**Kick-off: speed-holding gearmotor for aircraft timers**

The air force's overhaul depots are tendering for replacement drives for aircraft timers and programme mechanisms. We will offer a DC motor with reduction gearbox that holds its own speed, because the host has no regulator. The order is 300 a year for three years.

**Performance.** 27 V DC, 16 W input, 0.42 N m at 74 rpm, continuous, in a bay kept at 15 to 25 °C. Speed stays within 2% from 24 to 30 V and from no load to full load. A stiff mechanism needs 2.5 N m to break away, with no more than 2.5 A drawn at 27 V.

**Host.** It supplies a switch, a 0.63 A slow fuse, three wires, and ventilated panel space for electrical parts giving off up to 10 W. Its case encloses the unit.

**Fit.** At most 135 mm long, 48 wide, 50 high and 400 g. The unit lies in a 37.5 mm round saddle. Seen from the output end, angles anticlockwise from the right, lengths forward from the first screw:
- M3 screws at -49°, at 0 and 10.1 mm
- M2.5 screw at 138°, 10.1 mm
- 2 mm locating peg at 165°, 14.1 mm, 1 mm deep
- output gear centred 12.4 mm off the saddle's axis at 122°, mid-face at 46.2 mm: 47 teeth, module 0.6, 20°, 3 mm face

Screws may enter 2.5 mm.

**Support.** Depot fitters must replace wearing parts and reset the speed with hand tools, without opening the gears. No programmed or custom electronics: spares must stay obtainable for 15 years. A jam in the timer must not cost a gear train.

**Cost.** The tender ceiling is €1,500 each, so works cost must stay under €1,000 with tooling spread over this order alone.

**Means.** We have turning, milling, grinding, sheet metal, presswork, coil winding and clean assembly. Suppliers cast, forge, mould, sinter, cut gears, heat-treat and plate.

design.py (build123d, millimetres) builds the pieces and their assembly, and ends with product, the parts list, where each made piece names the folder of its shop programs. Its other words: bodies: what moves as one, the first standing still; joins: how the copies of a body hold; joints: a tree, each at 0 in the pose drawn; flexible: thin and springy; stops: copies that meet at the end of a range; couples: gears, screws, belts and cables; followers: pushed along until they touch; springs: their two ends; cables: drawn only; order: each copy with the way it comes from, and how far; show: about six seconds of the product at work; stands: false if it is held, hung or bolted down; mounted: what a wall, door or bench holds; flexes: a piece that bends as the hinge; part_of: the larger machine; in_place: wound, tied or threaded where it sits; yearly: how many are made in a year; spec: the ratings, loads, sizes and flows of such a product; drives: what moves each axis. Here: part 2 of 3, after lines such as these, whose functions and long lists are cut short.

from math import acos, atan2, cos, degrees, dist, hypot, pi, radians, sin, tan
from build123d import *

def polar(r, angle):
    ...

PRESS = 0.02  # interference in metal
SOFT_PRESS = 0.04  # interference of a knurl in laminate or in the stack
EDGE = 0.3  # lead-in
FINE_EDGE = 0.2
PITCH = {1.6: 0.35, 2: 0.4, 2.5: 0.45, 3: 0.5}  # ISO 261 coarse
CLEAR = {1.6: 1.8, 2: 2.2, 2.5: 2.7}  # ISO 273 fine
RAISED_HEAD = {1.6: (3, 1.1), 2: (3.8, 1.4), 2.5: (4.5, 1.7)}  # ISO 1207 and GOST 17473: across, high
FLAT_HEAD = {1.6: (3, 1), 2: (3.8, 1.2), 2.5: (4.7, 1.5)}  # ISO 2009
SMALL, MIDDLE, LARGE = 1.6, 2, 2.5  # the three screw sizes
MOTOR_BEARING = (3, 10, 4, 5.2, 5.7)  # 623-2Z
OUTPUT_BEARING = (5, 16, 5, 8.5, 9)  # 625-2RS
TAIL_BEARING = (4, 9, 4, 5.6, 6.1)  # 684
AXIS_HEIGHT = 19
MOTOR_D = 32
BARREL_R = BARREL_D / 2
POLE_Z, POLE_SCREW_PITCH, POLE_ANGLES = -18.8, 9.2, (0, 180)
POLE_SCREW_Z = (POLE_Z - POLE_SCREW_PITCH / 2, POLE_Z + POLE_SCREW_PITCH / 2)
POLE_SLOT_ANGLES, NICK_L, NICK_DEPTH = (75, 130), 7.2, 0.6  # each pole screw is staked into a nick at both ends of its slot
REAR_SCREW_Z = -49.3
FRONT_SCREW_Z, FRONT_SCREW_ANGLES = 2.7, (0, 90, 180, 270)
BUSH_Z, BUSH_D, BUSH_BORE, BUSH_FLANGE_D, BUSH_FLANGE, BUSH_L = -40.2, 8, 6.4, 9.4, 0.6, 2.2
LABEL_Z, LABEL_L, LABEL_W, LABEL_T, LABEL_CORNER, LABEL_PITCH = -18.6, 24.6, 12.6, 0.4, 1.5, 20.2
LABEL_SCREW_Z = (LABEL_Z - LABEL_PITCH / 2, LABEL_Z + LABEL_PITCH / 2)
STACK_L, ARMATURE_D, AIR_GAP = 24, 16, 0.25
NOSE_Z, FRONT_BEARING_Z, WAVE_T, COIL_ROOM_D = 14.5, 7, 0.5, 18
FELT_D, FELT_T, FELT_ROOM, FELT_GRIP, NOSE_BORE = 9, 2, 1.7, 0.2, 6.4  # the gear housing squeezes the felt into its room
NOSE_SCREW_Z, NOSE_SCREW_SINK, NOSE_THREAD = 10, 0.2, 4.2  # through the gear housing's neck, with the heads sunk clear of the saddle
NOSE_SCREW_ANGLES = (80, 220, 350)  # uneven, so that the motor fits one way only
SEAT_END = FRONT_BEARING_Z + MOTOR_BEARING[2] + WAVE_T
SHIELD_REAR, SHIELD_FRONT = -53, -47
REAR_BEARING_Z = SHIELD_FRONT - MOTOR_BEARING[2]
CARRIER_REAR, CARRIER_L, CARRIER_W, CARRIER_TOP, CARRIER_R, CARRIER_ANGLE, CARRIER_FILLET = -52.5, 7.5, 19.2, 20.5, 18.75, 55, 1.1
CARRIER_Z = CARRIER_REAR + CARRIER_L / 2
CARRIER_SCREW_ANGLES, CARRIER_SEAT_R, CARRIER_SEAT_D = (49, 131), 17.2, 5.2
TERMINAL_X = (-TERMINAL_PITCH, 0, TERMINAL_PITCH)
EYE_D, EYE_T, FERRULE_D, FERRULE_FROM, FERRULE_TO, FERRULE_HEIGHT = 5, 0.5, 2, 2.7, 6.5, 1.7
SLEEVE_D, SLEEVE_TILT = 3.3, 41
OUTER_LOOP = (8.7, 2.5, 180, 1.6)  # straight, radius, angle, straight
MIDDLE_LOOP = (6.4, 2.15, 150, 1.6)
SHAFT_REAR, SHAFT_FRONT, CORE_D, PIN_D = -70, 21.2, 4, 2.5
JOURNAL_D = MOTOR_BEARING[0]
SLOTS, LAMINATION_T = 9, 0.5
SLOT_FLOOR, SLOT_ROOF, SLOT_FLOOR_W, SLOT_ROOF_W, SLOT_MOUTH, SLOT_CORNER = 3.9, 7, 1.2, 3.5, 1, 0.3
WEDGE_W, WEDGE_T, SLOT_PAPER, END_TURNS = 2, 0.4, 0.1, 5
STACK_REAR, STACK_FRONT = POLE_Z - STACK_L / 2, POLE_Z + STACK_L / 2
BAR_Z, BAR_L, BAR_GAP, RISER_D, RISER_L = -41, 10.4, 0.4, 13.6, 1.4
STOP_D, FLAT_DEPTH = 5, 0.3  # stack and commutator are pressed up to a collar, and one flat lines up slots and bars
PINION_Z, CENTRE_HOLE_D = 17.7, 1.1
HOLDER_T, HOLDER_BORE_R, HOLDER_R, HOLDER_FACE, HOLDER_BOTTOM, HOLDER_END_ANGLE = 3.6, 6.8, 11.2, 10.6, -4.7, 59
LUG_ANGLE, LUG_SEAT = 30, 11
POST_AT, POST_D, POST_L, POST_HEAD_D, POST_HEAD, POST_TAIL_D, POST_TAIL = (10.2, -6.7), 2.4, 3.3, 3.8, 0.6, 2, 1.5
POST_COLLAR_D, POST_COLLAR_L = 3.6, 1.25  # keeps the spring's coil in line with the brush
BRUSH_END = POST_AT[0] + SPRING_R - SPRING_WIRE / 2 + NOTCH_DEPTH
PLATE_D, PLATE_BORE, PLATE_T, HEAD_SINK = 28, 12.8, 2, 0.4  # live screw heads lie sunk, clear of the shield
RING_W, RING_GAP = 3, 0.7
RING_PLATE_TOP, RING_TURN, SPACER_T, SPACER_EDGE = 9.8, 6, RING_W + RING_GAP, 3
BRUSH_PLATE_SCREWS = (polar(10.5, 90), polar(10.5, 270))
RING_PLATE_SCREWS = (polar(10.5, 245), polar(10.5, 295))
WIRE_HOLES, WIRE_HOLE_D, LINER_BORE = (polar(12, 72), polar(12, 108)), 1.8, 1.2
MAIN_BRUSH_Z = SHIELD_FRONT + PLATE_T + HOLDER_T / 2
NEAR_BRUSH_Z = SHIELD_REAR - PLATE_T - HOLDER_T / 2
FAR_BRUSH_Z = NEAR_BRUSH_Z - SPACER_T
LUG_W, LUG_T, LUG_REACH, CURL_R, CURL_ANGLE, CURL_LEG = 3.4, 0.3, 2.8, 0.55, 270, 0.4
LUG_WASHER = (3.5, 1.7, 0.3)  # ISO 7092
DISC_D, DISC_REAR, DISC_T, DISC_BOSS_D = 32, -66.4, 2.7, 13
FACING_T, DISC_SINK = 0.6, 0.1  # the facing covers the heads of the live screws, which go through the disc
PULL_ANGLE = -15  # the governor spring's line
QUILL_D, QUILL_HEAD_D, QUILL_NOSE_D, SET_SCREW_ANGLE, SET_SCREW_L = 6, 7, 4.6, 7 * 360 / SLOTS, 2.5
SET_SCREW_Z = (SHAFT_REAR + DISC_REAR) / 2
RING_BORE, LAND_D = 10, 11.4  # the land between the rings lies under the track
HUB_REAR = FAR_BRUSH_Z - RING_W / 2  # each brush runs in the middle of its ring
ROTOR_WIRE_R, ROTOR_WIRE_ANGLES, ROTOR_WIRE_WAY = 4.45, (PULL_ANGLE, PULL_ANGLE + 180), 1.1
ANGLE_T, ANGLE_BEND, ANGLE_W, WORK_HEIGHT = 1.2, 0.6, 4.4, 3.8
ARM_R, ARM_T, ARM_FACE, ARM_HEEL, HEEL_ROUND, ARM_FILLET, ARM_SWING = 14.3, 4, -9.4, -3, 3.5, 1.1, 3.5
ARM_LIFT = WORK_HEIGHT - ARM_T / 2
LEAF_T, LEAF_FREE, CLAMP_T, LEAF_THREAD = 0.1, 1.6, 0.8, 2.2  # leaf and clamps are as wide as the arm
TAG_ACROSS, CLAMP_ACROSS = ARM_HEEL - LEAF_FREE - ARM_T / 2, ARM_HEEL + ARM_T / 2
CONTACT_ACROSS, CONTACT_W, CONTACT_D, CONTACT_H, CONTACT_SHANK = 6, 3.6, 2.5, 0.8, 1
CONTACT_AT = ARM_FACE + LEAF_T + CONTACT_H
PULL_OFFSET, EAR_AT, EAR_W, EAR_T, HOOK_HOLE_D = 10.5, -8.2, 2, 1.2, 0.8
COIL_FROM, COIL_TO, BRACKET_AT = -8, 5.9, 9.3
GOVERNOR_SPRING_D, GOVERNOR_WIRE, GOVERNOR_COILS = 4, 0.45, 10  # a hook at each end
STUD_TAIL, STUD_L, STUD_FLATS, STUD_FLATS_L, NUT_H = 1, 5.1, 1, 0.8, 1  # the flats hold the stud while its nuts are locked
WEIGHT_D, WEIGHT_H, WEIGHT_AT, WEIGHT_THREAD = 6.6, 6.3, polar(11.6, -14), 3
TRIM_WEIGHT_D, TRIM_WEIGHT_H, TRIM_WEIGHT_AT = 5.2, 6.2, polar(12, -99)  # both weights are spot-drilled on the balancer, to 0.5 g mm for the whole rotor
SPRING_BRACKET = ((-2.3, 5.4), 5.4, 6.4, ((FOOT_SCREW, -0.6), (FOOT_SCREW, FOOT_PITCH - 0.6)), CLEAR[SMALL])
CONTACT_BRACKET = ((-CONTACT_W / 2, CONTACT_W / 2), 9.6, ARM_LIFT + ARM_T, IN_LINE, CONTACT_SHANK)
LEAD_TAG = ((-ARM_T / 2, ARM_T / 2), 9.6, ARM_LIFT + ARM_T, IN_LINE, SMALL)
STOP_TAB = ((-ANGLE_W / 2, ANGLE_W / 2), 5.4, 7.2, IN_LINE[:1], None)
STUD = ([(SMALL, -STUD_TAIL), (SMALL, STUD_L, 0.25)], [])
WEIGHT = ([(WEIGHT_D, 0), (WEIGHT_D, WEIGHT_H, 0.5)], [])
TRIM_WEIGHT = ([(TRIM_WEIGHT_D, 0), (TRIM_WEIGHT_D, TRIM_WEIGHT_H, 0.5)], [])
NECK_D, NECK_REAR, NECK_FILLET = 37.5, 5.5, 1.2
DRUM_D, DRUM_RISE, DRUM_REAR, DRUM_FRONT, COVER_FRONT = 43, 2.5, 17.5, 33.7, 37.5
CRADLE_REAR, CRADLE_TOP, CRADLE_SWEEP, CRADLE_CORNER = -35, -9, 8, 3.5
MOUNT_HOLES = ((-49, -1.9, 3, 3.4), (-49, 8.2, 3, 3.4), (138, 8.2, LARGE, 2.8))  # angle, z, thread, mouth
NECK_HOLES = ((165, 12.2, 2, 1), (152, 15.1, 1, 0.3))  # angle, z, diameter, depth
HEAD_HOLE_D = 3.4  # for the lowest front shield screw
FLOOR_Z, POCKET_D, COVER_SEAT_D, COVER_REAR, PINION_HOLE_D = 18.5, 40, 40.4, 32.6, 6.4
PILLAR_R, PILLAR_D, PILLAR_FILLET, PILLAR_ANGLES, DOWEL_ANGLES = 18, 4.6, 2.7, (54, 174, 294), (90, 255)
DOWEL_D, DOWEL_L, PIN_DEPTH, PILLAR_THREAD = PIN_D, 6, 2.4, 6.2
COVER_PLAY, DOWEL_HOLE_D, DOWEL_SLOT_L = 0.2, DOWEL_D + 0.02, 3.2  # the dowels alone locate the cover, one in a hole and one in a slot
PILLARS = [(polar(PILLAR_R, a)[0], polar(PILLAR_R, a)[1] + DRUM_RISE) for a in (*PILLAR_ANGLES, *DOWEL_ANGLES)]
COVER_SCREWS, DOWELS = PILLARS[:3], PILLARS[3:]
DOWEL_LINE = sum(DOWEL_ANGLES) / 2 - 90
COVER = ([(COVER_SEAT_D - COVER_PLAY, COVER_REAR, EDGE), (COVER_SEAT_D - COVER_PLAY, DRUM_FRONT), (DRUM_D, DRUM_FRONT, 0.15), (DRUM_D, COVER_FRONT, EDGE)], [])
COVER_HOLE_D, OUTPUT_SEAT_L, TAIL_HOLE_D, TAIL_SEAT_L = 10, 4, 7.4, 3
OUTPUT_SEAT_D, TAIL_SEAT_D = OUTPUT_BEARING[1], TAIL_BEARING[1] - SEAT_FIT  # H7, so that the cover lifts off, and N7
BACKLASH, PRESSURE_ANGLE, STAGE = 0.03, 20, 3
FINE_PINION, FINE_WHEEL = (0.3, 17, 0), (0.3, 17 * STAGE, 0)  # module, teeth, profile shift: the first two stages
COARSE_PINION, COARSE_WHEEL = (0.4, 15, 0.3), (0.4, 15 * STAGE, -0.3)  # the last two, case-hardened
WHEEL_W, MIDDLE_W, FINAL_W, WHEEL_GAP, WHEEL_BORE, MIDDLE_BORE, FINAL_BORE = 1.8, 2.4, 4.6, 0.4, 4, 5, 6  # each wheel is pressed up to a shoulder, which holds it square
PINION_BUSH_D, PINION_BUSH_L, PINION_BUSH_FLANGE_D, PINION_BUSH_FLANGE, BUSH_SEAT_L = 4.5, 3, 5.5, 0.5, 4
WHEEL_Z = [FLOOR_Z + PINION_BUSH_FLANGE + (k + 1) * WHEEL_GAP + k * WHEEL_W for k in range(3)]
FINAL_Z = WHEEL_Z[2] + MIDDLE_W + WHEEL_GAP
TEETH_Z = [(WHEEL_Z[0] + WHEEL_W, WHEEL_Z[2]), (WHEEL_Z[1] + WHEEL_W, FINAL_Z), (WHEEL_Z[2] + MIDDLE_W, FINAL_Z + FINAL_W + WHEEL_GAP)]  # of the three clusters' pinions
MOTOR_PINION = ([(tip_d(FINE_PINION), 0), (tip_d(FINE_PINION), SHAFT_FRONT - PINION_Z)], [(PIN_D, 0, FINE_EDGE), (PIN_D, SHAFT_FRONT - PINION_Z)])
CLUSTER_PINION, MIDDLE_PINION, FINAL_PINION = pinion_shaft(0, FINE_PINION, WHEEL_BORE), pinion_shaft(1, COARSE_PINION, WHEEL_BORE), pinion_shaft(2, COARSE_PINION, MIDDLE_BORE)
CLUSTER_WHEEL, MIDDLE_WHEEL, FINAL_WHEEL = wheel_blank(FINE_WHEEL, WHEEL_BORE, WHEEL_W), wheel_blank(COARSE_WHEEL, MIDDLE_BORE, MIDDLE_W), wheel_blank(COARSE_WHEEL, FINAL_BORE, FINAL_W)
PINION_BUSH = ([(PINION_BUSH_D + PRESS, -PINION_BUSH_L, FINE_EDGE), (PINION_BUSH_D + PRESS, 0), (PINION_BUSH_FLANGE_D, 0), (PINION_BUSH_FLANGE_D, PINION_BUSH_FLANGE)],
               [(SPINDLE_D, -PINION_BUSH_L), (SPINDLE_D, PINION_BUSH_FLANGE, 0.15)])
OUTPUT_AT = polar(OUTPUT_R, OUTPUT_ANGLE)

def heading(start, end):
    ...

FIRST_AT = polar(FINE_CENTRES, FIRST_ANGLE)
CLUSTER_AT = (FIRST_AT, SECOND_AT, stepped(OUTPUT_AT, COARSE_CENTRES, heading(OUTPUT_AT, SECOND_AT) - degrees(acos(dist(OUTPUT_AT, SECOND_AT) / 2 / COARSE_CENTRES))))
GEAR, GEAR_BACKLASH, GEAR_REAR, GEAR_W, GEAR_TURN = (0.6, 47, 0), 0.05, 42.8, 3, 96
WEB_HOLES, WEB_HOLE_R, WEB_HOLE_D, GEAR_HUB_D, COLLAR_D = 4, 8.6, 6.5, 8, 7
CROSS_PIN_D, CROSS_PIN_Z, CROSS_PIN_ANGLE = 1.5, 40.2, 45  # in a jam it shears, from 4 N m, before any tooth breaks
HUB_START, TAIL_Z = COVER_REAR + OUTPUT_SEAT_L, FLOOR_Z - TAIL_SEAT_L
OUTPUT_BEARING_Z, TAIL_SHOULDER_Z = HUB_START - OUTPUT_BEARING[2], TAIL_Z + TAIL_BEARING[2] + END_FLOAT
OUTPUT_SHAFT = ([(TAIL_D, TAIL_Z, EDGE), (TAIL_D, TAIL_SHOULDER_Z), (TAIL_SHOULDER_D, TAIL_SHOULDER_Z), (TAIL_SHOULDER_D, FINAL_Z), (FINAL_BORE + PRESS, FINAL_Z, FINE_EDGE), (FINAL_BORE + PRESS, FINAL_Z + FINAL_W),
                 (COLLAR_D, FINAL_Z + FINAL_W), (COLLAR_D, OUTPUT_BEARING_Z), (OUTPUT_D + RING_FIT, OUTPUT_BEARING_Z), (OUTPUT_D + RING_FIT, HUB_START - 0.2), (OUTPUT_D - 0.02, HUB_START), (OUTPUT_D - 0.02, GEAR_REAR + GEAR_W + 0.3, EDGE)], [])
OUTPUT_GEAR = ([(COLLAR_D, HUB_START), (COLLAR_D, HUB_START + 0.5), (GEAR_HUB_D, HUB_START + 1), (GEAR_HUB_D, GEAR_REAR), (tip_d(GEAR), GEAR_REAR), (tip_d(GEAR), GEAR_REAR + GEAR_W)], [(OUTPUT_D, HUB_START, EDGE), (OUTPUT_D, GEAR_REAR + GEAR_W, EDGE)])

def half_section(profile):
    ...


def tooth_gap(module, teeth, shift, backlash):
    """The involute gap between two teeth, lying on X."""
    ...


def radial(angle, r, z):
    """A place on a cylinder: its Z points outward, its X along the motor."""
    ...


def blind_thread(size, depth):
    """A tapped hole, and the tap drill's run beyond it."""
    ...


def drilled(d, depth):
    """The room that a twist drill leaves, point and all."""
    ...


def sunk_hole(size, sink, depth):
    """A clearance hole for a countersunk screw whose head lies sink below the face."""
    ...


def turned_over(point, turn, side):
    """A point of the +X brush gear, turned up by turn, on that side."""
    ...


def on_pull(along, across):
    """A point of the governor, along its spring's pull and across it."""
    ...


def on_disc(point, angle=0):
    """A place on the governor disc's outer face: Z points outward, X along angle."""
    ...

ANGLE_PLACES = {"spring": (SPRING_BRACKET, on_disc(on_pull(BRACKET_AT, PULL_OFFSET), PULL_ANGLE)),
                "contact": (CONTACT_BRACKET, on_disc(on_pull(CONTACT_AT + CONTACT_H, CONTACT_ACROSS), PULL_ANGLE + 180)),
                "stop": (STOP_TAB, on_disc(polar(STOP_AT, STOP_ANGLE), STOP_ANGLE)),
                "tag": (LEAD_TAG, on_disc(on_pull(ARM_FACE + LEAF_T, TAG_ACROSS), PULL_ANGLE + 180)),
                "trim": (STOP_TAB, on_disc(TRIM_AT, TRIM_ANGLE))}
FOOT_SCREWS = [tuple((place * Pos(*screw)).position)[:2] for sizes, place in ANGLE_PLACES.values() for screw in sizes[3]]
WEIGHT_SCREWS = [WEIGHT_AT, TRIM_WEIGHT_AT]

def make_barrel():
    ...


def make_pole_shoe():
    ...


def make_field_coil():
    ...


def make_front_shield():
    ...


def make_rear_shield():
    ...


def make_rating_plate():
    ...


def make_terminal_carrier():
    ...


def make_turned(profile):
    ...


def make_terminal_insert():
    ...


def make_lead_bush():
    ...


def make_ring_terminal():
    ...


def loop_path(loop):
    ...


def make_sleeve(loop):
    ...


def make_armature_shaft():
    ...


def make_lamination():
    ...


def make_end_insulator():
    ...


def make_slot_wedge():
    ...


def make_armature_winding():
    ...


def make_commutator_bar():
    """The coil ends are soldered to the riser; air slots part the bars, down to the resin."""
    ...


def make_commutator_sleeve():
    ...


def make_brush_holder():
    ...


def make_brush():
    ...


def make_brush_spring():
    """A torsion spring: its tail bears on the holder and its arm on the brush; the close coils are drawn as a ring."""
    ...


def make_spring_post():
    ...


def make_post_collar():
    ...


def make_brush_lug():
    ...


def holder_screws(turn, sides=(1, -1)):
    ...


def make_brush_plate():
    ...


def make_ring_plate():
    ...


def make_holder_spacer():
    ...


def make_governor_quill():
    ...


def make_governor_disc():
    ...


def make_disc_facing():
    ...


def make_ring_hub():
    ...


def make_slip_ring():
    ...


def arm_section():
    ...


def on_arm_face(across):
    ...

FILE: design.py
def make_governor_arm():
    """Drawn with X along the spring's pull, from the disc's face, which is z = 0."""
    with BuildPart() as arm:
        extrude(Pos(0, 0, -ARM_LIFT - ARM_T) * arm_section(), ARM_T, dir=(0, 0, 1))
        with Locations([(ARM_FACE, PULL_OFFSET, -WORK_HEIGHT + side * (EAR_T + ARM_T) / 2) for side in (1, -1)]):
            Box(2 * EAR_W, 3 * EAR_W, ARM_T, align=(Align.MIN, Align.CENTER, Align.CENTER), mode=Mode.SUBTRACT)
        with Locations((EAR_AT, PULL_OFFSET)):
            Hole(HOOK_HOLE_D / 2, 2 * ARM_T)
        with Locations(on_arm_face(CLAMP_ACROSS)):
            add(drilled(SMALL - PITCH[SMALL], LEAF_THREAD + 2 * PITCH[SMALL]), mode=Mode.SUBTRACT)
            Hole(SMALL / 2, LEAF_THREAD)
        with Locations(on_arm_face(CONTACT_ACROSS)):
            add(drilled(CONTACT_SHANK, ANGLE_T + 0.3), mode=Mode.SUBTRACT)
    return arm.part


LEAF_ENDS = (TAG_ACROSS - ARM_T / 2, CONTACT_ACROSS + CONTACT_W / 2)
LEAF_HOLES = ((TAG_ACROSS, CLEAR[SMALL]), (CLAMP_ACROSS, CLEAR[SMALL]), (CONTACT_ACROSS, CONTACT_SHANK))


def make_governor_leaf():
    with BuildPart() as leaf:
        with BuildSketch():
            with Locations((LEAF_ENDS[0], 0)):
                RectangleRounded(LEAF_ENDS[1] - LEAF_ENDS[0], ARM_T, EDGE, align=(Align.MIN, Align.CENTER))
            for across, d in LEAF_HOLES:
                with Locations((across, 0)):
                    Circle(d / 2, mode=Mode.SUBTRACT)
        extrude(amount=LEAF_T)
    return leaf.part


def make_leaf_clamp():
    with BuildPart() as clamp:
        with BuildSketch():
            Rectangle(ARM_T, ARM_T)
            Circle(CLEAR[SMALL] / 2, mode=Mode.SUBTRACT)
        extrude(amount=CLAMP_T)
    return clamp.part


def make_angle(sizes):
    """A bent angle: the upright's outer face is x = 0, and the foot runs back from it on z = 0."""
    (left, right), foot, height, screws, hole = sizes
    with BuildPart() as angle:
        with BuildSketch(Plane.XZ.offset(-right)) as section:
            Polygon((-foot, 0), (0, 0), (0, height), (-ANGLE_T, height), (-ANGLE_T, ANGLE_T), (-foot, ANGLE_T), align=None)
            fillet(section.vertices().sort_by_distance((-ANGLE_T, ANGLE_T))[0], ANGLE_BEND)
            fillet(section.vertices().sort_by_distance((0, 0))[0], ANGLE_BEND + ANGLE_T)
        extrude(amount=right - left)
        with Locations([(*p, ANGLE_T) for p in screws]):
            Hole(SMALL / 2, 2 * ANGLE_T)
        if hole:
            with Locations(radial(0, 0, WORK_HEIGHT)):
                Hole(hole / 2, 2 * ANGLE_T)
    return angle.part


def make_spring_bracket():
    return make_angle(SPRING_BRACKET)


def make_contact_bracket():
    return make_angle(CONTACT_BRACKET)


def make_lead_tag():
    return make_angle(LEAD_TAG)


def make_stop_tab():
    return make_angle(STOP_TAB)


def make_governor_spring():
    return make_ring(GOVERNOR_SPRING_D, GOVERNOR_SPRING_D - 2 * GOVERNOR_WIRE, COIL_TO - COIL_FROM)


def make_speed_stud():
    """The governor spring hooks into its eye, and two nuts set it in the bracket."""
    with BuildPart() as stud:
        revolve(half_section(STUD), Axis.Z)
        with Locations(radial(0, 0, 0)):
            Hole(HOOK_HOLE_D / 2, SMALL)
        with Locations((0, 0, STUD_L)):
            with GridLocations(STUD_FLATS + SMALL, 0, 2, 1):
                Box(SMALL, SMALL, 2 * STUD_FLATS_L, mode=Mode.SUBTRACT)
    return stud.part


def make_weight(profile):
    with BuildPart() as weight:
        revolve(half_section(profile), Axis.Z)
        with Locations(Rot(180, 0, 0)):
            blind_thread(SMALL, WEIGHT_THREAD)
    return weight.part


def make_balance_weight():
    return make_weight(WEIGHT)


def make_trim_weight():
    return make_weight(TRIM_WEIGHT)


def make_contact():
    return make_turned(([(CONTACT_SHANK - 0.03, -ANGLE_T), (CONTACT_SHANK - 0.03, 0), (CONTACT_D, 0), (CONTACT_D, CONTACT_H, EDGE)], []))


# Reducer

def pocket_section():
    with BuildSketch() as section:
        with Locations((0, DRUM_RISE)):
            Circle(POCKET_D / 2)
        with Locations(*PILLARS):
            Circle(PILLAR_D / 2, mode=Mode.SUBTRACT)
        fillet([v for v in section.vertices() if min(dist((v.X, v.Y), p) for p in PILLARS) < PILLAR_D and abs(dist((v.X, v.Y), (0, DRUM_RISE)) - POCKET_D / 2) < 0.01], PILLAR_FILLET)
    return section.sketch


def cradle_cut():
    """Seen from the side, with the motor's axis along X: what is milled from the neck to leave the cradle."""
    with BuildSketch() as side:
        Polygon((CRADLE_REAR, -DRUM_D), (CRADLE_REAR, CRADLE_TOP), (NECK_REAR, CRADLE_TOP), (NECK_REAR, DRUM_D), (2 * CRADLE_REAR, DRUM_D), (2 * CRADLE_REAR, -DRUM_D), align=None)
        fillet(side.vertices().sort_by_distance((NECK_REAR, CRADLE_TOP))[0], CRADLE_SWEEP)
        fillet(side.vertices().sort_by_distance((CRADLE_REAR, CRADLE_TOP))[0], CRADLE_CORNER)
    return side.sketch


DRUM = ([(DRUM_D, CRADLE_REAR), (DRUM_D, DRUM_FRONT, 0.15)], [(0, CRADLE_REAR), (0, COVER_REAR), (COVER_SEAT_D, COVER_REAR), (COVER_SEAT_D, DRUM_FRONT, EDGE)])


def make_gear_housing():
    with BuildPart() as housing:
        with Locations((0, DRUM_RISE)):
            add(make_turned(DRUM))
        with BuildSketch(Plane.XZ) as waste:
            with Locations((NECK_D / 2, DRUM_REAR)):
                Rectangle(DRUM_D, 2 * DRUM_D, align=(Align.MIN, Align.MAX))
            fillet(waste.vertices().sort_by_distance((NECK_D / 2, DRUM_REAR))[0], NECK_FILLET)
        revolve(axis=Axis.Z, mode=Mode.SUBTRACT)
        with Locations((0, 0, NOSE_Z)):
            Cylinder(MOTOR_D / 2, 2 * DRUM_D, align=(Align.CENTER, Align.CENTER, Align.MAX), mode=Mode.SUBTRACT)
        extrude(Plane((0, 0, 0), x_dir=(0, 0, 1), z_dir=(-1, 0, 0)) * cradle_cut(), DRUM_D, both=True, mode=Mode.SUBTRACT)
        extrude(Pos(0, 0, FLOOR_Z) * pocket_section(), DRUM_D, dir=(0, 0, 1), mode=Mode.SUBTRACT)
        with Locations((0, 0, FLOOR_Z)):
            Hole(PINION_HOLE_D / 2, 6)
            with Locations(*CLUSTER_AT):
                CounterSinkHole(PINION_BUSH_D / 2, PINION_BUSH_D / 2 + FINE_EDGE, 6, 90)
            with Locations(OUTPUT_AT):
                Hole(TAIL_HOLE_D / 2, 6)
                CounterSinkHole(TAIL_SEAT_D / 2, TAIL_SEAT_D / 2 + EDGE, TAIL_SEAT_L, 90)
        with Locations([(*p, COVER_REAR) for p in COVER_SCREWS]):
            blind_thread(MIDDLE, PILLAR_THREAD)
        with Locations([(*p, COVER_REAR) for p in DOWELS]):
            Hole((DOWEL_D - PRESS) / 2, DOWEL_L - PIN_DEPTH + 0.6)
        for angle, z, size, mouth in MOUNT_HOLES:
            with Locations(radial(angle, NECK_D / 2, z)):
                CounterSinkHole(size / 2, mouth / 2, 4, 90)
        for angle, z, d, depth in NECK_HOLES:
            with Locations(radial(angle, NECK_D / 2, z)):
                add(drilled(d, depth), mode=Mode.SUBTRACT)
                CounterSinkHole(d / 2, d / 2 + FINE_EDGE, FINE_EDGE, 90)
        with Locations(radial(270, NECK_D / 2, FRONT_SCREW_Z)):
            Hole(HEAD_HOLE_D / 2, 4)
        with Locations([radial(a, NECK_D / 2, NOSE_SCREW_Z) for a in NOSE_SCREW_ANGLES]):
            sunk_hole(MIDDLE, NOSE_SCREW_SINK, 4)
    return housing.part


def dowel_slot():
    with BuildSketch() as slot:
        with Locations(DOWELS[1]):
            SlotOverall(DOWEL_SLOT_L, DOWEL_HOLE_D, rotation=DOWEL_LINE)
    return slot.sketch


def make_cover():
    with BuildPart() as cover:
        with Locations((0, DRUM_RISE)):
            add(make_turned(COVER))
        with Locations(Pos(*OUTPUT_AT, COVER_REAR) * Rot(180, 0, 0)):
            Hole(COVER_HOLE_D / 2, 6)
            CounterSinkHole(OUTPUT_SEAT_D / 2, OUTPUT_SEAT_D / 2 + EDGE, OUTPUT_SEAT_L, 90)
        with Locations([Pos(*p, COVER_REAR) * Rot(180, 0, 0) for p in CLUSTER_AT]):
            CounterSinkHole(PINION_BUSH_D / 2, PINION_BUSH_D / 2 + FINE_EDGE, BUSH_SEAT_L, 90)
        with Locations(Pos(*DOWELS[0], COVER_REAR) * Rot(180, 0, 0)):
            CounterSinkHole(DOWEL_HOLE_D / 2, DOWEL_HOLE_D / 2 + EDGE, PIN_DEPTH + 0.8, 90)
        extrude(Pos(0, 0, COVER_REAR) * dowel_slot(), PIN_DEPTH + 0.3, dir=(0, 0, 1), mode=Mode.SUBTRACT)
        with Locations([(*p, COVER_FRONT) for p in COVER_SCREWS]):
            sunk_hole(MIDDLE, 0.1, 6)
    return cover.part


def make_gear(profile, gear, rear, front, backlash=BACKLASH):
    module, teeth, shift = gear
    with BuildPart() as toothed:
        revolve(half_section(profile), Axis.Z)
        gap = extrude(Pos(0, 0, rear) * tooth_gap(module, teeth, shift, backlash), front - rear, dir=(0, 0, 1), mode=Mode.PRIVATE)
        with PolarLocations(0, teeth, 180 / teeth):
            add(gap, mode=Mode.SUBTRACT)
    return toothed.part


def make_motor_pinion():
    return make_gear(MOTOR_PINION, FINE_PINION, 0, SHAFT_FRONT - PINION_Z)


def make_cluster_pinion():
    return make_gear(CLUSTER_PINION, FINE_PINION, *TEETH_Z[0])


def make_middle_pinion():
    return make_gear(MIDDLE_PINION, COARSE_PINION, *TEETH_Z[1])


def make_final_pinion():
    return make_gear(FINAL_PINION, COARSE_PINION, *TEETH_Z[2])


def make_cluster_wheel():
    return make_gear(CLUSTER_WHEEL, FINE_WHEEL, 0, WHEEL_W)


def make_middle_wheel():
    return make_gear(MIDDLE_WHEEL, COARSE_WHEEL, 0, MIDDLE_W)


def make_final_wheel():
    return make_gear(FINAL_WHEEL, COARSE_WHEEL, 0, FINAL_W)


def make_output_gear():
    with BuildPart() as gear:
        add(make_gear(OUTPUT_GEAR, GEAR, GEAR_REAR, GEAR_REAR + GEAR_W, GEAR_BACKLASH))
        with Locations((0, 0, GEAR_REAR)):
            with PolarLocations(WEB_HOLE_R, WEB_HOLES):
                Hole(WEB_HOLE_D / 2, 2 * GEAR_W)
        with Locations(radial(CROSS_PIN_ANGLE, 0, CROSS_PIN_Z)):
            Hole(CROSS_PIN_D / 2, GEAR_HUB_D)
    return gear.part


def make_output_shaft():
    with BuildPart() as shaft:
        revolve(half_section(OUTPUT_SHAFT), Axis.Z)
        with Locations(radial(CROSS_PIN_ANGLE, 0, CROSS_PIN_Z)):
            Hole(CROSS_PIN_D / 2, GEAR_HUB_D)
    return shaft.part


def make_pinion_bush():
    return make_turned(PINION_BUSH)


def make_ring(outside, bore, length):
    with BuildPart() as ring:
        with BuildSketch():
            Circle(outside / 2)
            Circle(bore / 2, mode=Mode.SUBTRACT)
        extrude(amount=length)
    return ring.part


def make_felt_washer():
    return make_ring(FELT_D, JOURNAL_D - FELT_GRIP, FELT_T)


# Standard parts

def make_bearing(sizes):
    bore, outside, width, inner, outer = sizes
    return (make_turned(([(inner, 0), (inner, width)], [(bore, 0, 0.15), (bore, width, 0.15)])),
            make_turned(([(outside, 0, FINE_EDGE), (outside, width, FINE_EDGE)], [(outer, 0), (outer, width)])))


def make_screw(head, size, length):
    """A slotted screw with a cheese, round or countersunk head."""
    d, high = (FLAT_HEAD if head == "countersunk" else RAISED_HEAD)[size]
    shank = [(size, -length, PITCH[size] / 2)]
    with BuildPart() as screw:
        if head == "countersunk":
            revolve(half_section((shank + [(size, -high), (d, (d - size) / 2 - high), (d, 0)], [])), Axis.Z)
            high = 0
        else:
            revolve(half_section((shank + [(size, 0), (d, 0), (d, high)], [])), Axis.Z)
            fillet(screw.edges().sort_by(Axis.Z)[-1], high * (0.85 if head == "round" else 0.15))
        with Locations((0, 0, high)):
            Box(2 * d, size / 4, size / 2, mode=Mode.SUBTRACT)
    return screw.part


def make_pin(d, length):
    return make_turned(([(d, 0, d / 10), (d, length, d / 10)], []))


def make_set_screw():
    return make_turned(([(SMALL, -SET_SCREW_L, FINE_EDGE), (SMALL, 0)], [(0, -SET_SCREW_L), (0, -1.1), (0.75, -1.1), (0.75, 0)]))


def make_nut():  # hexagonal on both sides of the bracket
    with BuildPart() as nut:
        with BuildSketch():
            RegularPolygon(3.2 / 2, 6, major_radius=False)
            Circle(SMALL / 2, mode=Mode.SUBTRACT)
        extrude(amount=NUT_H)
    return nut.part


# Places

MOTOR = Location(Plane((0, 0, AXIS_HEIGHT), x_dir=(0, 1, 0), z_dir=(1, 0, 0)))
OVER = Rot(0, 180, 0)
BRUSH_PLACES = [Pos(0, 0, MAIN_BRUSH_Z), Pos(0, 0, MAIN_BRUSH_Z) * OVER, Pos(0, 0, FAR_BRUSH_Z) * Rot(0, 0, RING_TURN), Pos(0, 0, NEAR_BRUSH_Z) * OVER * Rot(0, 0, RING_TURN)]
POST_PLACES = [Pos(*turned_over(POST_AT, 0, side), MAIN_BRUSH_Z - HOLDER_T / 2) for side in (1, -1)] + [Pos(*turned_over(POST_AT, RING_TURN, side), z + HOLDER_T / 2) * OVER for side, z in ((1, FAR_BRUSH_Z), (-1, NEAR_BRUSH_Z))]
COLLAR_OUTSIDE = (True, False, False, True)  # the collar lies under the post's head, or else on the plate
LUG_PLACES = [place * radial(LUG_ANGLE, LUG_SEAT, 0) * Rot(0, 0, turn) for place, turn in zip(BRUSH_PLACES, (0, 180, 90, 90))]
TERMINAL_PLACES = [Pos(x, 0, 0) * radial(90, CARRIER_TOP, CARRIER_Z) for x in TERMINAL_X]
SLEEVE_PLACES = [place * Pos(FERRULE_FROM + 0.1, 0, FERRULE_HEIGHT) * Rot(tilt, 0, 0) for place, tilt in zip(TERMINAL_PLACES, (SLEEVE_TILT, 0, -SLEEVE_TILT))]
BUSH_PLACES = [Pos(*p, FLOOR_Z) for p in CLUSTER_AT] + [Pos(*p, COVER_REAR) * OVER for p in CLUSTER_AT]


def along_pull(along, across=PULL_OFFSET):
    """A place in the governor: Z points along the spring's pull, X across it."""
    return Location(Plane((*on_pull(along, across), DISC_REAR - WORK_HEIGHT), x_dir=(*polar(1, PULL_ANGLE + 90), 0), z_dir=(*polar(1, PULL_ANGLE), 0)))


CLAMP_PLACES = [along_pull(ARM_FACE, TAG_ACROSS) * OVER, along_pull(ARM_FACE + LEAF_T, CLAMP_ACROSS)]


def meshed(pinion_at, wheel_at, wheel):
    """How far a wheel is turned so that its gaps meet the teeth of a pinion that has one on X."""
    line = heading(pinion_at, wheel_at)
    return Rot(0, 0, line + 180 - 180 / wheel[1] + line / STAGE)


def at(x, y, z):
    """A point of the motor's frame, in the product's."""
    return [z, x, y + AXIS_HEIGHT]


def point(place, x=0, y=0, z=0):
    return at(*(place * Pos(x, y, z)).position)


def way(place, x=0, y=0, z=1):
    return [round(b - a, 6) for a, b in zip(point(place), point(place, x, y, z))]


if __name__ == "__main__":
    pole, coil, lamination, insulator, wedge = make_pole_shoe(), make_field_coil(), make_lamination(), make_end_insulator(), make_slot_wedge()
    bar, collar, clamp = make_commutator_bar(), make_post_collar(), make_leaf_clamp()
    holder, brush, brush_spring, post, lug = make_brush_holder(), make_brush(), make_brush_spring(), make_spring_post(), make_brush_lug()
    insert, terminal, outer_sleeve = make_terminal_insert(), make_ring_terminal(), make_sleeve(OUTER_LOOP)
    slip_ring, contact, tab, nut = make_slip_ring(), make_contact(), make_stop_tab(), make_nut()
    wheel, bush, dowel = make_cluster_wheel(), make_pinion_bush(), make_pin(DOWEL_D, DOWEL_L)
    motor_inner, motor_outer = make_bearing(MOTOR_BEARING)
    output_inner, output_outer = make_bearing(OUTPUT_BEARING)
    tail_inner, tail_outer = make_bearing(TAIL_BEARING)
    flush_screw, short_screw, label_screw = make_screw("countersunk", LARGE, 6), make_screw("cheese", SMALL, 3), make_screw("round", SMALL, 2.5)
    carrier_screw, terminal_screw, lug_screw = make_screw("cheese", MIDDLE, 6), make_screw("round", LARGE, 4), make_screw("round", SMALL, 3)
    plate_screw, weight_screw, case_screw = make_screw("cheese", SMALL, 5), make_screw("countersunk", SMALL, 5), make_screw("countersunk", MIDDLE, 10)
    holder_screw, spacer_screw, motor_screw = make_screw("countersunk", SMALL, 4), make_screw("countersunk", SMALL, 8), make_screw("countersunk", MIDDLE, 6)
    carrier_washer, terminal_washer, lug_washer = make_ring(5, CLEAR[MIDDLE], 0.3), make_ring(5, CLEAR[LARGE], 0.5), make_ring(*LUG_WASHER)
    liner = make_ring(WIRE_HOLE_D + 2 * SOFT_PRESS, LINER_BORE, SHIELD_FRONT - SHIELD_REAR)
    slot_turns = [Rot(0, 0, 360 * k / SLOTS) for k in range(SLOTS)]
    ROTOR = MOTOR * Rot(0, 0, SET_SCREW_ANGLE)
    OUTPUT = MOTOR * Pos(*OUTPUT_AT) * Rot(0, 0, GEAR_TURN)
    assembly = Compound(children=[
        MOTOR * make_barrel(),  # Barrel-1
        *[MOTOR * Pos(0, 0, POLE_Z) * Rot(0, 0, a) * pole for a in POLE_ANGLES],  # Pole shoe
        *[MOTOR * Pos(0, 0, POLE_Z) * Rot(0, 0, a) * coil for a in POLE_ANGLES],  # Field coil
        *[MOTOR * radial(a, BARREL_R, z) * Rot(0, 0, slot) * flush_screw for a in POLE_ANGLES for z, slot in zip(POLE_SCREW_Z, POLE_SLOT_ANGLES)],  # Pole screw
        MOTOR * make_front_shield(),  # Front shield-1
        *[MOTOR * radial(a, BARREL_R, FRONT_SCREW_Z) * Rot(0, 0, 45) * short_screw for a in FRONT_SCREW_ANGLES],  # Front shield screw
        MOTOR * make_rear_shield(),  # Rear shield-1
        *[MOTOR * radial(a, BARREL_R, REAR_SCREW_Z) * flush_screw for a in POLE_ANGLES],  # Rear shield screw
        MOTOR * Pos(0, 0, LABEL_Z) * make_rating_plate(),  # Rating plate-1
        *[MOTOR * radial(90, BARREL_R + LABEL_T, z) * Rot(0, 0, 60) * label_screw for z in LABEL_SCREW_Z],  # Rating plate screw
        *[MOTOR * Pos(*p, SHIELD_REAR) * liner for p in WIRE_HOLES],  # Wire liner
        *[MOTOR * Pos(0, 0, z) * motor_inner for z in (REAR_BEARING_Z, FRONT_BEARING_Z)],  # Motor bearing inner
        *[MOTOR * Pos(0, 0, z) * motor_outer for z in (REAR_BEARING_Z, FRONT_BEARING_Z)],  # Motor bearing outer
        MOTOR * Pos(0, 0, SEAT_END - WAVE_T) * make_ring(MOTOR_BEARING[1] - 0.1, 7.2, WAVE_T),  # Wave washer-1
        MOTOR * Pos(0, 0, NOSE_Z - FELT_ROOM) * make_felt_washer(),  # Felt washer-1
        ROTOR * make_armature_shaft(),  # Armature shaft-1
        *[ROTOR * Pos(0, 0, STACK_REAR + k * LAMINATION_T) * lamination for k in range(round(STACK_L / LAMINATION_T))],  # Lamination
        *[MOTOR * Pos(0, 0, z) * insulator for z in (STACK_REAR - LAMINATION_T, STACK_FRONT)],  # End insulator
        *[MOTOR * turn * radial(0, SLOT_ROOF - WEDGE_T, POLE_Z) * wedge for turn in slot_turns],  # Slot wedge
        MOTOR * make_armature_winding(),  # Armature winding-1
        ROTOR * Pos(0, 0, BAR_Z) * make_commutator_sleeve(),  # Commutator sleeve-1
        *[MOTOR * Pos(0, 0, BAR_Z) * turn * bar for turn in slot_turns],  # Commutator bar
        MOTOR * Pos(0, 0, SHIELD_FRONT) * make_brush_plate(),  # Brush plate-1
        MOTOR * Pos(0, 0, SHIELD_REAR - PLATE_T) * make_ring_plate(),  # Ring plate-1
        MOTOR * Pos(0, 0, SHIELD_REAR - PLATE_T - SPACER_T) * make_holder_spacer(),  # Holder spacer-1
        *[MOTOR * place * plate_screw for place in [Pos(*p, SHIELD_FRONT + PLATE_T) for p in BRUSH_PLATE_SCREWS] + [Pos(*p, SHIELD_REAR - PLATE_T) * OVER for p in RING_PLATE_SCREWS]],  # Plate screw
        *[MOTOR * place * holder for place in BRUSH_PLACES],  # Brush holder
        *[MOTOR * place * holder_screw for place in [Pos(*p, SHIELD_FRONT + HEAD_SINK) * OVER for p in holder_screws(0)] + [Pos(*p, SHIELD_REAR - HEAD_SINK) for p in holder_screws(RING_TURN, (-1,))]],  # Holder screw
        *[MOTOR * Pos(*p, SHIELD_REAR - HEAD_SINK) * spacer_screw for p in holder_screws(RING_TURN, (1,))],  # Spacer screw
        *[MOTOR * place * brush for place in BRUSH_PLACES],  # Brush
        *[MOTOR * place * Pos(*POST_AT) * brush_spring for place in BRUSH_PLACES],  # Brush spring
        *[MOTOR * place * post for place in POST_PLACES],  # Spring post
        *[MOTOR * place * Pos(0, 0, outside * (POST_L - POST_COLLAR_L)) * collar for place, outside in zip(POST_PLACES, COLLAR_OUTSIDE)],  # Post collar
        *[MOTOR * place * lug for place in LUG_PLACES],  # Brush lug
        *[MOTOR * place * Pos(0, 0, LUG_T) * lug_washer for place in LUG_PLACES],  # Lug washer
        *[MOTOR * place * Pos(0, 0, LUG_T + LUG_WASHER[2]) * Rot(0, 0, 70) * lug_screw for place in LUG_PLACES],  # Lug screw
        MOTOR * Pos(0, 0, CARRIER_Z) * make_terminal_carrier(),  # Terminal carrier-1
        *[MOTOR * radial(a, CARRIER_SEAT_R, CARRIER_Z) * carrier_washer for a in CARRIER_SCREW_ANGLES],  # Carrier washer
        *[MOTOR * radial(a, CARRIER_SEAT_R + 0.3, CARRIER_Z) * Rot(0, 0, 20) * carrier_screw for a in CARRIER_SCREW_ANGLES],  # Carrier screw
        *[MOTOR * place * insert for place in TERMINAL_PLACES],  # Terminal insert
        *[MOTOR * place * terminal for place in TERMINAL_PLACES],  # Ring terminal
        *[MOTOR * place * Pos(0, 0, EYE_T) * terminal_washer for place in TERMINAL_PLACES],  # Terminal washer
        *[MOTOR * place * Pos(0, 0, EYE_T + 0.5) * Rot(0, 0, slot) * terminal_screw for place, slot in zip(TERMINAL_PLACES, (40, 120, 150))],  # Terminal screw
        *[MOTOR * place * outer_sleeve for place in SLEEVE_PLACES[::2]],  # Outer sleeve
        MOTOR * SLEEVE_PLACES[1] * make_sleeve(MIDDLE_LOOP),  # Middle sleeve-1

        MOTOR * radial(90, BARREL_R, BUSH_Z) * make_lead_bush(),  # Lead bush-1
        ROTOR * make_governor_quill(),  # Governor quill-1
        MOTOR * radial(SET_SCREW_ANGLE, JOURNAL_D / 2 - FLAT_DEPTH + SET_SCREW_L, SET_SCREW_Z) * make_set_screw(),  # Set screw-1
        MOTOR * Pos(0, 0, DISC_REAR) * make_governor_disc(),  # Governor disc-1
        MOTOR * Pos(0, 0, DISC_REAR + DISC_T) * make_disc_facing(),  # Disc facing-1
        MOTOR * Pos(0, 0, HUB_REAR) * Rot(0, 0, ROTOR_WIRE_ANGLES[0]) * make_ring_hub(),  # Ring hub-1
        *[MOTOR * Pos(0, 0, HUB_REAR + z) * slip_ring for z in (0, RING_W + RING_GAP)],  # Slip ring
        MOTOR * Pos(0, 0, DISC_REAR) * Rot(0, 0, PULL_ANGLE) * make_governor_arm(),  # Governor arm-1
        MOTOR * along_pull(ARM_FACE, 0) * make_governor_leaf(),  # Governor leaf-1
        *[MOTOR * place * clamp for place in CLAMP_PLACES],  # Leaf clamp
        MOTOR * CLAMP_PLACES[0] * Pos(0, 0, CLAMP_T) * Rot(0, 0, -20) * label_screw,  # Tag screw-1
        MOTOR * CLAMP_PLACES[1] * Pos(0, 0, CLAMP_T) * label_screw,  # Leaf screw-1
        MOTOR * ANGLE_PLACES["spring"][1] * make_spring_bracket(),  # Spring bracket-1
        MOTOR * ANGLE_PLACES["contact"][1] * make_contact_bracket(),  # Contact bracket-1
        MOTOR * ANGLE_PLACES["stop"][1] * tab,  # Arm stop-1
        MOTOR * ANGLE_PLACES["tag"][1] * make_lead_tag(),  # Lead tag-1
        MOTOR * ANGLE_PLACES["trim"][1] * tab,  # Trim tab-1
        *[MOTOR * Pos(*p, DISC_REAR + DISC_T - DISC_SINK) * holder_screw for p in FOOT_SCREWS],  # Foot screw
        *[MOTOR * along_pull(CONTACT_AT, CONTACT_ACROSS) * side * Pos(0, 0, -CONTACT_H) * contact for side in (OVER, Pos())],  # Contact
        MOTOR * along_pull(COIL_FROM) * Rot(0, 0, 90) * make_governor_spring(),  # Governor spring-1
        MOTOR * along_pull(COIL_TO + (HOOK_HOLE_D - GOVERNOR_WIRE) / 2) * Rot(0, 0, 90) * make_speed_stud(),  # Speed stud-1
        *[MOTOR * along_pull(along) * nut for along in (BRACKET_AT - ANGLE_T - NUT_H, BRACKET_AT)],  # Lock nut
        MOTOR * on_disc(WEIGHT_AT) * make_balance_weight(),  # Balance weight-1
        MOTOR * on_disc(TRIM_WEIGHT_AT) * make_trim_weight(),  # Trim weight-1
        *[MOTOR * Pos(*p, DISC_REAR + DISC_T - DISC_SINK) * weight_screw for p in WEIGHT_SCREWS],  # Weight screw
        MOTOR * make_gear_housing(),  # Gear housing-1
        *[MOTOR * radial(a, NECK_D / 2 - NOSE_SCREW_SINK, NOSE_SCREW_Z) * motor_screw for a in NOSE_SCREW_ANGLES],  # Motor screw
        MOTOR * Pos(0, 0, PINION_Z) * make_motor_pinion(),  # Motor pinion-1
        *[MOTOR * place * bush for place in BUSH_PLACES],  # Pinion bush
        MOTOR * Pos(*CLUSTER_AT[0]) * make_cluster_pinion(),  # Cluster pinion-1
        MOTOR * Pos(*CLUSTER_AT[1]) * make_middle_pinion(),  # Middle pinion-1
        MOTOR * Pos(*CLUSTER_AT[2]) * make_final_pinion(),  # Final pinion-1
        *[MOTOR * Pos(*p, z) * meshed(q, p, FINE_WHEEL) * wheel for q, p, z in zip(((0, 0), FIRST_AT), CLUSTER_AT, WHEEL_Z)],  # Cluster wheel
        MOTOR * Pos(*CLUSTER_AT[2], WHEEL_Z[2]) * meshed(*CLUSTER_AT[1:], COARSE_WHEEL) * make_middle_wheel(),  # Middle wheel-1
        MOTOR * Pos(*OUTPUT_AT, FINAL_Z) * meshed(CLUSTER_AT[2], OUTPUT_AT, COARSE_WHEEL) * make_final_wheel(),  # Final wheel-1
        OUTPUT * make_output_shaft(),  # Output shaft-1
        OUTPUT * Pos(0, 0, TAIL_Z) * tail_inner,  # Tail bearing inner-1
        OUTPUT * Pos(0, 0, TAIL_Z) * tail_outer,  # Tail bearing outer-1
        OUTPUT * Pos(0, 0, OUTPUT_BEARING_Z) * output_inner,  # Output bearing inner-1
        OUTPUT * Pos(0, 0, OUTPUT_BEARING_Z) * output_outer,  # Output bearing outer-1
        *[MOTOR * Pos(*p, COVER_REAR + PIN_DEPTH - DOWEL_L) * dowel for p in DOWELS],  # Cover dowel
        MOTOR * make_cover(),  # Cover-1
        *[MOTOR * Pos(*p, COVER_FRONT - 0.1) * case_screw for p in COVER_SCREWS],  # Cover screw
        OUTPUT * make_output_gear(),  # Output gear-1
        OUTPUT * radial(CROSS_PIN_ANGLE, -GEAR_HUB_D / 2, CROSS_PIN_Z) * make_pin(CROSS_PIN_D + PRESS, GEAR_HUB_D),  # Cross pin-1
    ])


def copies(name, last, first=1):
    return [f"{name}-{k}" for k in range(first, last + 1)]


def made(name, material, finish, **more):
    return {name: {"folder": name.lower().replace(" ", "_"), "material": material, "finish": finish, **more}}


def screw(name, head, size, length, finish):
    standard = {"cheese": "ISO 1207", "round": "GOST 17473", "countersunk": "ISO 2009"}[head]
    start = -FLAT_HEAD[size][1] if head == "countersunk" else 0
    return {name: {"bought": f"slotted {head} head screw {standard} M{size}x{length}", "material": "steel", "finish": finish,
                   "threads": [{"male": True, "d": size, "pitch": PITCH[size], "from": [0, 0, start], "to": [0, 0, -length]}]}}


def wire(d, finish, body, *points):
    """A cable through points, each heading from the one before toward the next."""
    ways = [(Vector(points[min(k + 1, len(points) - 1)]) - Vector(p)).normalized() + (Vector(p) - Vector(points[k - 1])).normalized() if 0 < k < len(points) - 1
            else Vector(points[min(k + 1, len(points) - 1)]) - Vector(points[max(k - 1, 0)]) for k, p in enumerate(points)]
    bodies = body if isinstance(body, list) else [body] * len(points)
    return {"d": d, "finish": finish, "through": [[b, [round(v, 3) for v in p], [round(v, 3) for v in w.normalized()]] for b, p, w in zip(bodies, points, ways)]}


def in_sleeve(k, aside=0):
    path = loop_path(MIDDLE_LOOP if k == 1 else OUTER_LOOP)
    return [point(SLEEVE_PLACES[k], *(path @ (n / 12) + Vector(0, aside, 0))) for n in range(1, 13)]


def mirrored(points, side):
    return [at(side * x, y, z) for x, y, z in points]


LAMINATE, BRASS, STEEL, CASE_STEEL, BRONZE = "phenolic laminate", "brass C360", "alloy steel 42CrMo4", "case-hardening steel 16MnCr5", "phosphor bronze"
CORE_STEEL = "electrical steel M400-50A"
LACQUER, BROWN, CREAM = "#a82a4e paint", "#7c4036 plastic", "#e4dcae plastic"  # the red lacquer locks the threads
FRONT, REAR = [1, 0, 0], [-1, 0, 0]
LAMINATIONS = copies("Lamination", round(STACK_L / LAMINATION_T))
COMMUTATOR = "moulded commutator 12 x 4 x 11.6, class H: 9 air-slotted bars with risers, track diamond-turned true to its flatted bore"
BARS = copies("Commutator bar", SLOTS)
CLUSTERS = [["Cluster pinion-1", "Cluster wheel-1"], ["Middle pinion-1", "Cluster wheel-2"], ["Final pinion-1", "Middle wheel-1"]]
OUTWARD = [way(place, 1, 0, 0) for place in BRUSH_PLACES]
BRUSH_NAMES = ["far main brush", "near main brush", "far ring brush", "near ring brush"]
WIRE_D = 0.7  # 0.14 mm2 in PTFE
DOWN_BUSH = [(2.2, 16.9, -40.2), (1.9, 14.8, -41)]
MIDDLE_DOWN = [(0.4, 15.6, -41.6), (0.8, 13.4, -42.4)]
TO_SHIELD = [(2.6, 12, -42.8), (*WIRE_HOLES[0], SHIELD_FRONT + PLATE_T), (*WIRE_HOLES[0], SHIELD_FRONT), (*WIRE_HOLES[0], SHIELD_REAR)]
TO_COIL = [(1.9, 11.6, -40.6), (2.6, 10.2, -38), (3.6, 9.6, -35.2)]
COIL_TO_LUG = [(5.2, 10.2, -34.4), (5.8, 10.5, -37.2), (7.4, 9.6, -39.6)]
PIGTAIL = [(BRUSH_END, 1.1, 0.6), (BRUSH_END + 0.7, 1.5, 0.9), (BRUSH_END + 0.9, 2.6, 1.2)]
PIGTAIL_ENDS = [(0, LUG_W / 2, LUG_T), (0, -LUG_W / 2, LUG_T)] + [(LUG_REACH, -LUG_W / 2, LUG_T + CURL_R)] * 2


def from_ring(k):
    """A wire from under slip ring k, along its groove in the hub and through the disc."""
    angle, z = ROTOR_WIRE_ANGLES[k], HUB_REAR + RING_W / 2 + k * (RING_W + RING_GAP)
    return [at(*polar(r, angle), height) for r, height in ((RING_BORE / 2 - 0.25, z + 1), (ROTOR_WIRE_R, z - 1), (ROTOR_WIRE_R, HUB_REAR - 1), (ROTOR_WIRE_R, DISC_REAR))]


def put(names, side, travel):
    return {"put": [names] if isinstance(names, str) else names, "from": side, "travel": travel}


def each(names, side, travel):
    return [put(name, side, travel) for name in names]


def outward(angle):
    return way(radial(angle, 0, 0))


def screwed_round(name, angles, first=1):
    return [put(f"{name}-{k}", outward(a), 12) for k, a in enumerate(angles, first)]


def group(name, *steps):
    return {"group": name, "steps": list(steps)}


def first(name):
    return {"put": [name]}


def sprung_post(k, side):
    threaded = [f"Post collar-{k}", f"Brush spring-{k}"][::1 if COLLAR_OUTSIDE[k - 1] else -1]
    return group(f"sprung post {k}", first(f"Spring post-{k}"), *each(threaded, [-v for v in side], 8)), put(f"@sprung post {k}", side, 10)


product = {
    "name": "D-5TR governed DC motor with reduction gearbox",
    "yearly": 300,
    "pieces": {
        **made("Barrel", "mild steel S235", "#868b6c zinc steel"),
        **made("Pole shoe", "mild steel S235", "blackened steel"),
        **made("Front shield", "aluminium 6061-T6", "#a9ad7c anodised aluminium"),
        **made("Rear shield", "aluminium 6061-T6", "aluminium"),
        **made("Rating plate", "aluminium 5052-H32", "aluminium"),
        **made("Felt washer", "felt", "felt"),
        **made("Armature shaft", STEEL, "steel"),
        **made("Lamination", CORE_STEEL, "steel"),  # phosphated to insulate it
        **made("End insulator", LAMINATE, BROWN),
        **made("Brush plate", LAMINATE, BROWN),
        **made("Ring plate", LAMINATE, BROWN),
        **made("Holder spacer", LAMINATE, BROWN),
        **made("Brush holder", BRASS, "nickel"),
        **made("Brush spring", "spring steel", "blackened steel", flexible=True),
        **made("Spring post", BRASS, "nickel"),
        **made("Post collar", BRASS, "nickel"),
        **made("Brush lug", "brass C260", "tin"),
        **made("Terminal carrier", LAMINATE, "#84403a plastic"),
        **made("Terminal insert", BRASS, "brass"),
        **made("Lead bush", LAMINATE, "#96564e plastic"),
        **made("Governor quill", BRASS, "brass"),
        **made("Governor disc", LAMINATE, "#93381f plastic"),
        **made("Disc facing", LAMINATE, "#70483c plastic"),
        **made("Ring hub", LAMINATE, BROWN),
        **made("Slip ring", "copper", "copper"),
        **made("Governor arm", BRASS, "nickel"),
        **made("Governor leaf", "stainless spring steel 301", "stainless steel", flexible=True),
        **made("Leaf clamp", "stainless steel 304", "stainless steel"),
        **made("Spring bracket", "steel DC01", "zinc steel"),
        **made("Contact bracket", "steel DC01", "tin"),
        **made("Lead tag", "steel DC01", "tin"),
        **made("Arm stop", "steel DC01", "#861e42 paint"),
        **made("Trim tab", "steel DC01", "zinc steel"),
        **made("Governor spring", "stainless steel 304", "stainless steel"),
        **made("Speed stud", "stainless steel 303", "stainless steel"),
        **made("Balance weight", BRASS, "nickel"),
        **made("Trim weight", BRASS, "nickel"),
        **made("Gear housing", "aluminium 6061-T6", "aluminium"),
        **made("Cover", "aluminium 6061-T6", "aluminium"),
        **made("Motor pinion", STEEL, "steel"),
        **made("Cluster pinion", STEEL, "steel"),
        **made("Cluster wheel", STEEL, "steel"),
        **made("Middle pinion", CASE_STEEL, "steel"),
        **made("Middle wheel", CASE_STEEL, "steel"),
        **made("Final pinion", CASE_STEEL, "steel"),
        **made("Final wheel", CASE_STEEL, "steel"),
        **made("Pinion bush", BRONZE, "bronze"),
        **made("Output shaft", STEEL, "steel"),
        **made("Output gear", "steel C45", "#86805a zinc steel"),
        "Field coil": {"bought": "enamelled copper wire 0.355 mm, class H, 180 turns, glass-taped: field coil of the 27 V 5 W motor", "material": "copper", "finish": "#8e9698 plastic", "grams": 15},  # 2.75 ohm; wound on a former by the maker
        "Armature winding": {"bought": "enamelled copper wire 0.18 mm, class H, in aramid slot paper, 9 x 50 turns: rotor winding of the 27 V 5 W motor", "material": "copper", "finish": "copper", "grams": 9.5},  # 6.7 ohm; only wire and paper are bought
        "Slot wedge": {"bought": "aramid slot wedge strip 2 x 0.4, 25 mm", "material": "aramid", "finish": CREAM, "grams": 0.02},
        "Commutator sleeve": {"bought": COMMUTATOR, "material": "bakelite", "finish": BROWN, "grams": 1},
        "Commutator bar": {"bought": COMMUTATOR, "material": "copper", "finish": "copper", "grams": 0.54},
        "Brush": {"bought": "copper-graphite brush 3 x 2 x 6, notched, with pigtail", "material": "graphite", "finish": "#4a3a34 plastic", "grams": 0.1},
        "Contact": {"bought": "tungsten-faced contact rivet 2.5 x 0.8, shank 1 x 1.2", "material": "tungsten", "finish": "steel", "grams": 0.06},
        "Ring terminal": {"bought": "tinned solder lug for M2.5, eye 5 x 0.5, solder cup 2 x 1.2", "material": "copper", "finish": "tin", "grams": 0.15},
        "Outer sleeve": {"bought": "silicone sleeving 2 x 0.65, 18 mm", "material": "silicone", "finish": CREAM, "grams": 0.11, "flexible": True},
        "Middle sleeve": {"bought": "silicone sleeving 2 x 0.65, 14 mm", "material": "silicone", "finish": CREAM, "grams": 0.09, "flexible": True},
        "Wire liner": {"bought": "PTFE sleeving 1.2 x 0.35, 6 mm", "material": "PTFE", "finish": "white plastic", "grams": 0.02},
        "Motor bearing inner": {"bought": "shielded ball bearing 623-2Z 3 x 10 x 4", "material": "steel", "finish": "steel", "grams": 0.45},
        "Motor bearing outer": {"bought": "shielded ball bearing 623-2Z 3 x 10 x 4", "material": "steel", "finish": "steel", "grams": 1.1},
        "Output bearing inner": {"bought": "sealed ball bearing 625-2RS 5 x 16 x 5", "material": "steel", "finish": "steel", "grams": 1.4},
        "Output bearing outer": {"bought": "sealed ball bearing 625-2RS 5 x 16 x 5", "material": "steel", "finish": "steel", "grams": 3.5},
        "Tail bearing inner": {"bought": "BEARING 684"},
        "Tail bearing outer": {"bought": "BEARING 684"},
        "Wave washer": {"bought": "wave spring washer 7.2 x 9.9 for bearing 623, free height 1", "material": "spring steel", "finish": "blackened steel", "grams": 0.03},
        "Cover dowel": {"bought": "ISO2338 2.5x6"},
        "Cross pin": {"bought": "spring pin ISO 8752 1.5x8", "material": "spring steel", "finish": "blackened steel"},
        "Set screw": {"bought": "ISO4026 M1.6x2.5", "finish": LACQUER},
        "Lock nut": {"bought": "ISO4035 M1.6", "finish": LACQUER},
        "Lug washer": {"bought": "small washer ISO 7092 1.6", "material": "steel", "finish": "zinc steel"},
        "Carrier washer": {"bought": "ISO7089 M2"},
        "Terminal washer": {"bought": "small washer ISO 7092 2.5", "material": "steel", "finish": "zinc steel"},
        **screw("Pole screw", "countersunk", LARGE, 6, "#868252 zinc steel"),  # drawn as it is before staking
        **screw("Rear shield screw", "countersunk", LARGE, 6, LACQUER),
        **screw("Front shield screw", "cheese", SMALL, 3, LACQUER),
        **screw("Rating plate screw", "round", SMALL, 2.5, LACQUER),
        **screw("Plate screw", "cheese", SMALL, 5, LACQUER),
        **screw("Holder screw", "countersunk", SMALL, 4, LACQUER),
        **screw("Spacer screw", "countersunk", SMALL, 8, LACQUER),
        **screw("Lug screw", "round", SMALL, 3, LACQUER),
        **screw("Carrier screw", "cheese", MIDDLE, 6, LACQUER),
        **screw("Terminal screw", "round", LARGE, 4, "nickel"),
        **screw("Foot screw", "countersunk", SMALL, 4, LACQUER),
        **screw("Tag screw", "round", SMALL, 2.5, "zinc steel"),
        **screw("Leaf screw", "round", SMALL, 2.5, LACQUER),
        **screw("Weight screw", "countersunk", SMALL, 5, LACQUER),
        **screw("Motor screw", "countersunk", MIDDLE, 6, LACQUER),
        **screw("Cover screw", "countersunk", MIDDLE, 10, LACQUER),
    },
    "bodies": {
        "frame": ["Gear housing-1", "Barrel-1"],
        "armature": ["Armature shaft-1", *LAMINATIONS, *copies("End insulator", 2), *copies("Slot wedge", SLOTS), "Armature winding-1", "Commutator sleeve-1", *BARS,
                     *copies("Motor bearing inner", 2), "Motor pinion-1", "Governor quill-1", "Set screw-1", "Governor disc-1", "Disc facing-1", "Ring hub-1", *copies("Slip ring", 2),
                     "Spring bracket-1", "Contact bracket-1", "Arm stop-1", "Lead tag-1", "Trim tab-1", *copies("Foot screw", len(FOOT_SCREWS)), "Governor leaf-1", "Leaf clamp-1", "Tag screw-1",
                     "Contact-1", "Governor spring-1", "Speed stud-1", *copies("Lock nut", 2), "Balance weight-1", "Trim weight-1", *copies("Weight screw", 2)],
        "governor arm": ["Governor arm-1", "Leaf clamp-2", "Leaf screw-1", "Contact-2"],
        **{f"cluster {k}": names for k, names in enumerate(CLUSTERS, 1)},
        "output": ["Output shaft-1", "Final wheel-1", "Output gear-1", "Cross pin-1", "Output bearing inner-1", "Tail bearing inner-1"],
        **{name: [f"Brush-{k}"] for k, name in enumerate(BRUSH_NAMES, 1)},
    },
    "joins": [
        *[[name, "Armature shaft-1", "press"] for name in (*LAMINATIONS, "Commutator sleeve-1", *copies("Motor bearing inner", 2), "Motor pinion-1")],
        *[[name, "Armature winding-1", "glue"] for name in (*copies("End insulator", 2), *copies("Slot wedge", SLOTS))],  # baked varnish
        ["End insulator-1", LAMINATIONS[0], "glue"], ["End insulator-2", LAMINATIONS[-1], "glue"],
        *[[*pair, "glue"] for pair in zip(LAMINATIONS, LAMINATIONS[1:])],  # bonding varnish, baked under pressure on a flatted mandrel
        *[[name, "Armature winding-1", "solder"] for name in BARS],
        ["Governor disc-1", "Governor quill-1", "press"], ["Ring hub-1", "Governor quill-1", "press"],
        ["Disc facing-1", "Governor disc-1", "glue"], *[[name, "Ring hub-1", "glue"] for name in copies("Slip ring", 2)],  # epoxy, as is the lead bush
        ["Contact-1", "Contact bracket-1", "solder"], ["Contact-2", "Governor arm-1", "solder"],
        *[[f"Spring post-{k}", plate, "press"] for k, plate in enumerate(("Brush plate-1", "Brush plate-1", "Holder spacer-1", "Ring plate-1"), 1)],
        *[[name, "Terminal carrier-1", "press"] for name in copies("Terminal insert", 3)], ["Lead bush-1", "Barrel-1", "glue"],
        *[[name, "Rear shield-1", "press"] for name in copies("Wire liner", 2)],
        *[[sleeve, f"Ring terminal-{k}", "press"] for k, sleeve in enumerate(("Outer sleeve-1", "Middle sleeve-1", "Outer sleeve-2"), 1)],
        *[[wheel, pinion, "press"] for pinion, wheel in CLUSTERS],
        *[[name, "Output shaft-1", "press"] for name in ("Final wheel-1", "Output bearing inner-1", "Cross pin-1")], ["Cross pin-1", "Output gear-1", "press"],
        *[[name, "Gear housing-1", "press"] for name in (*copies("Pinion bush", 3), *copies("Cover dowel", 2), "Tail bearing outer-1")],
        *[[name, "Cover-1", "press"] for name in copies("Pinion bush", 6, 4)],
    ],
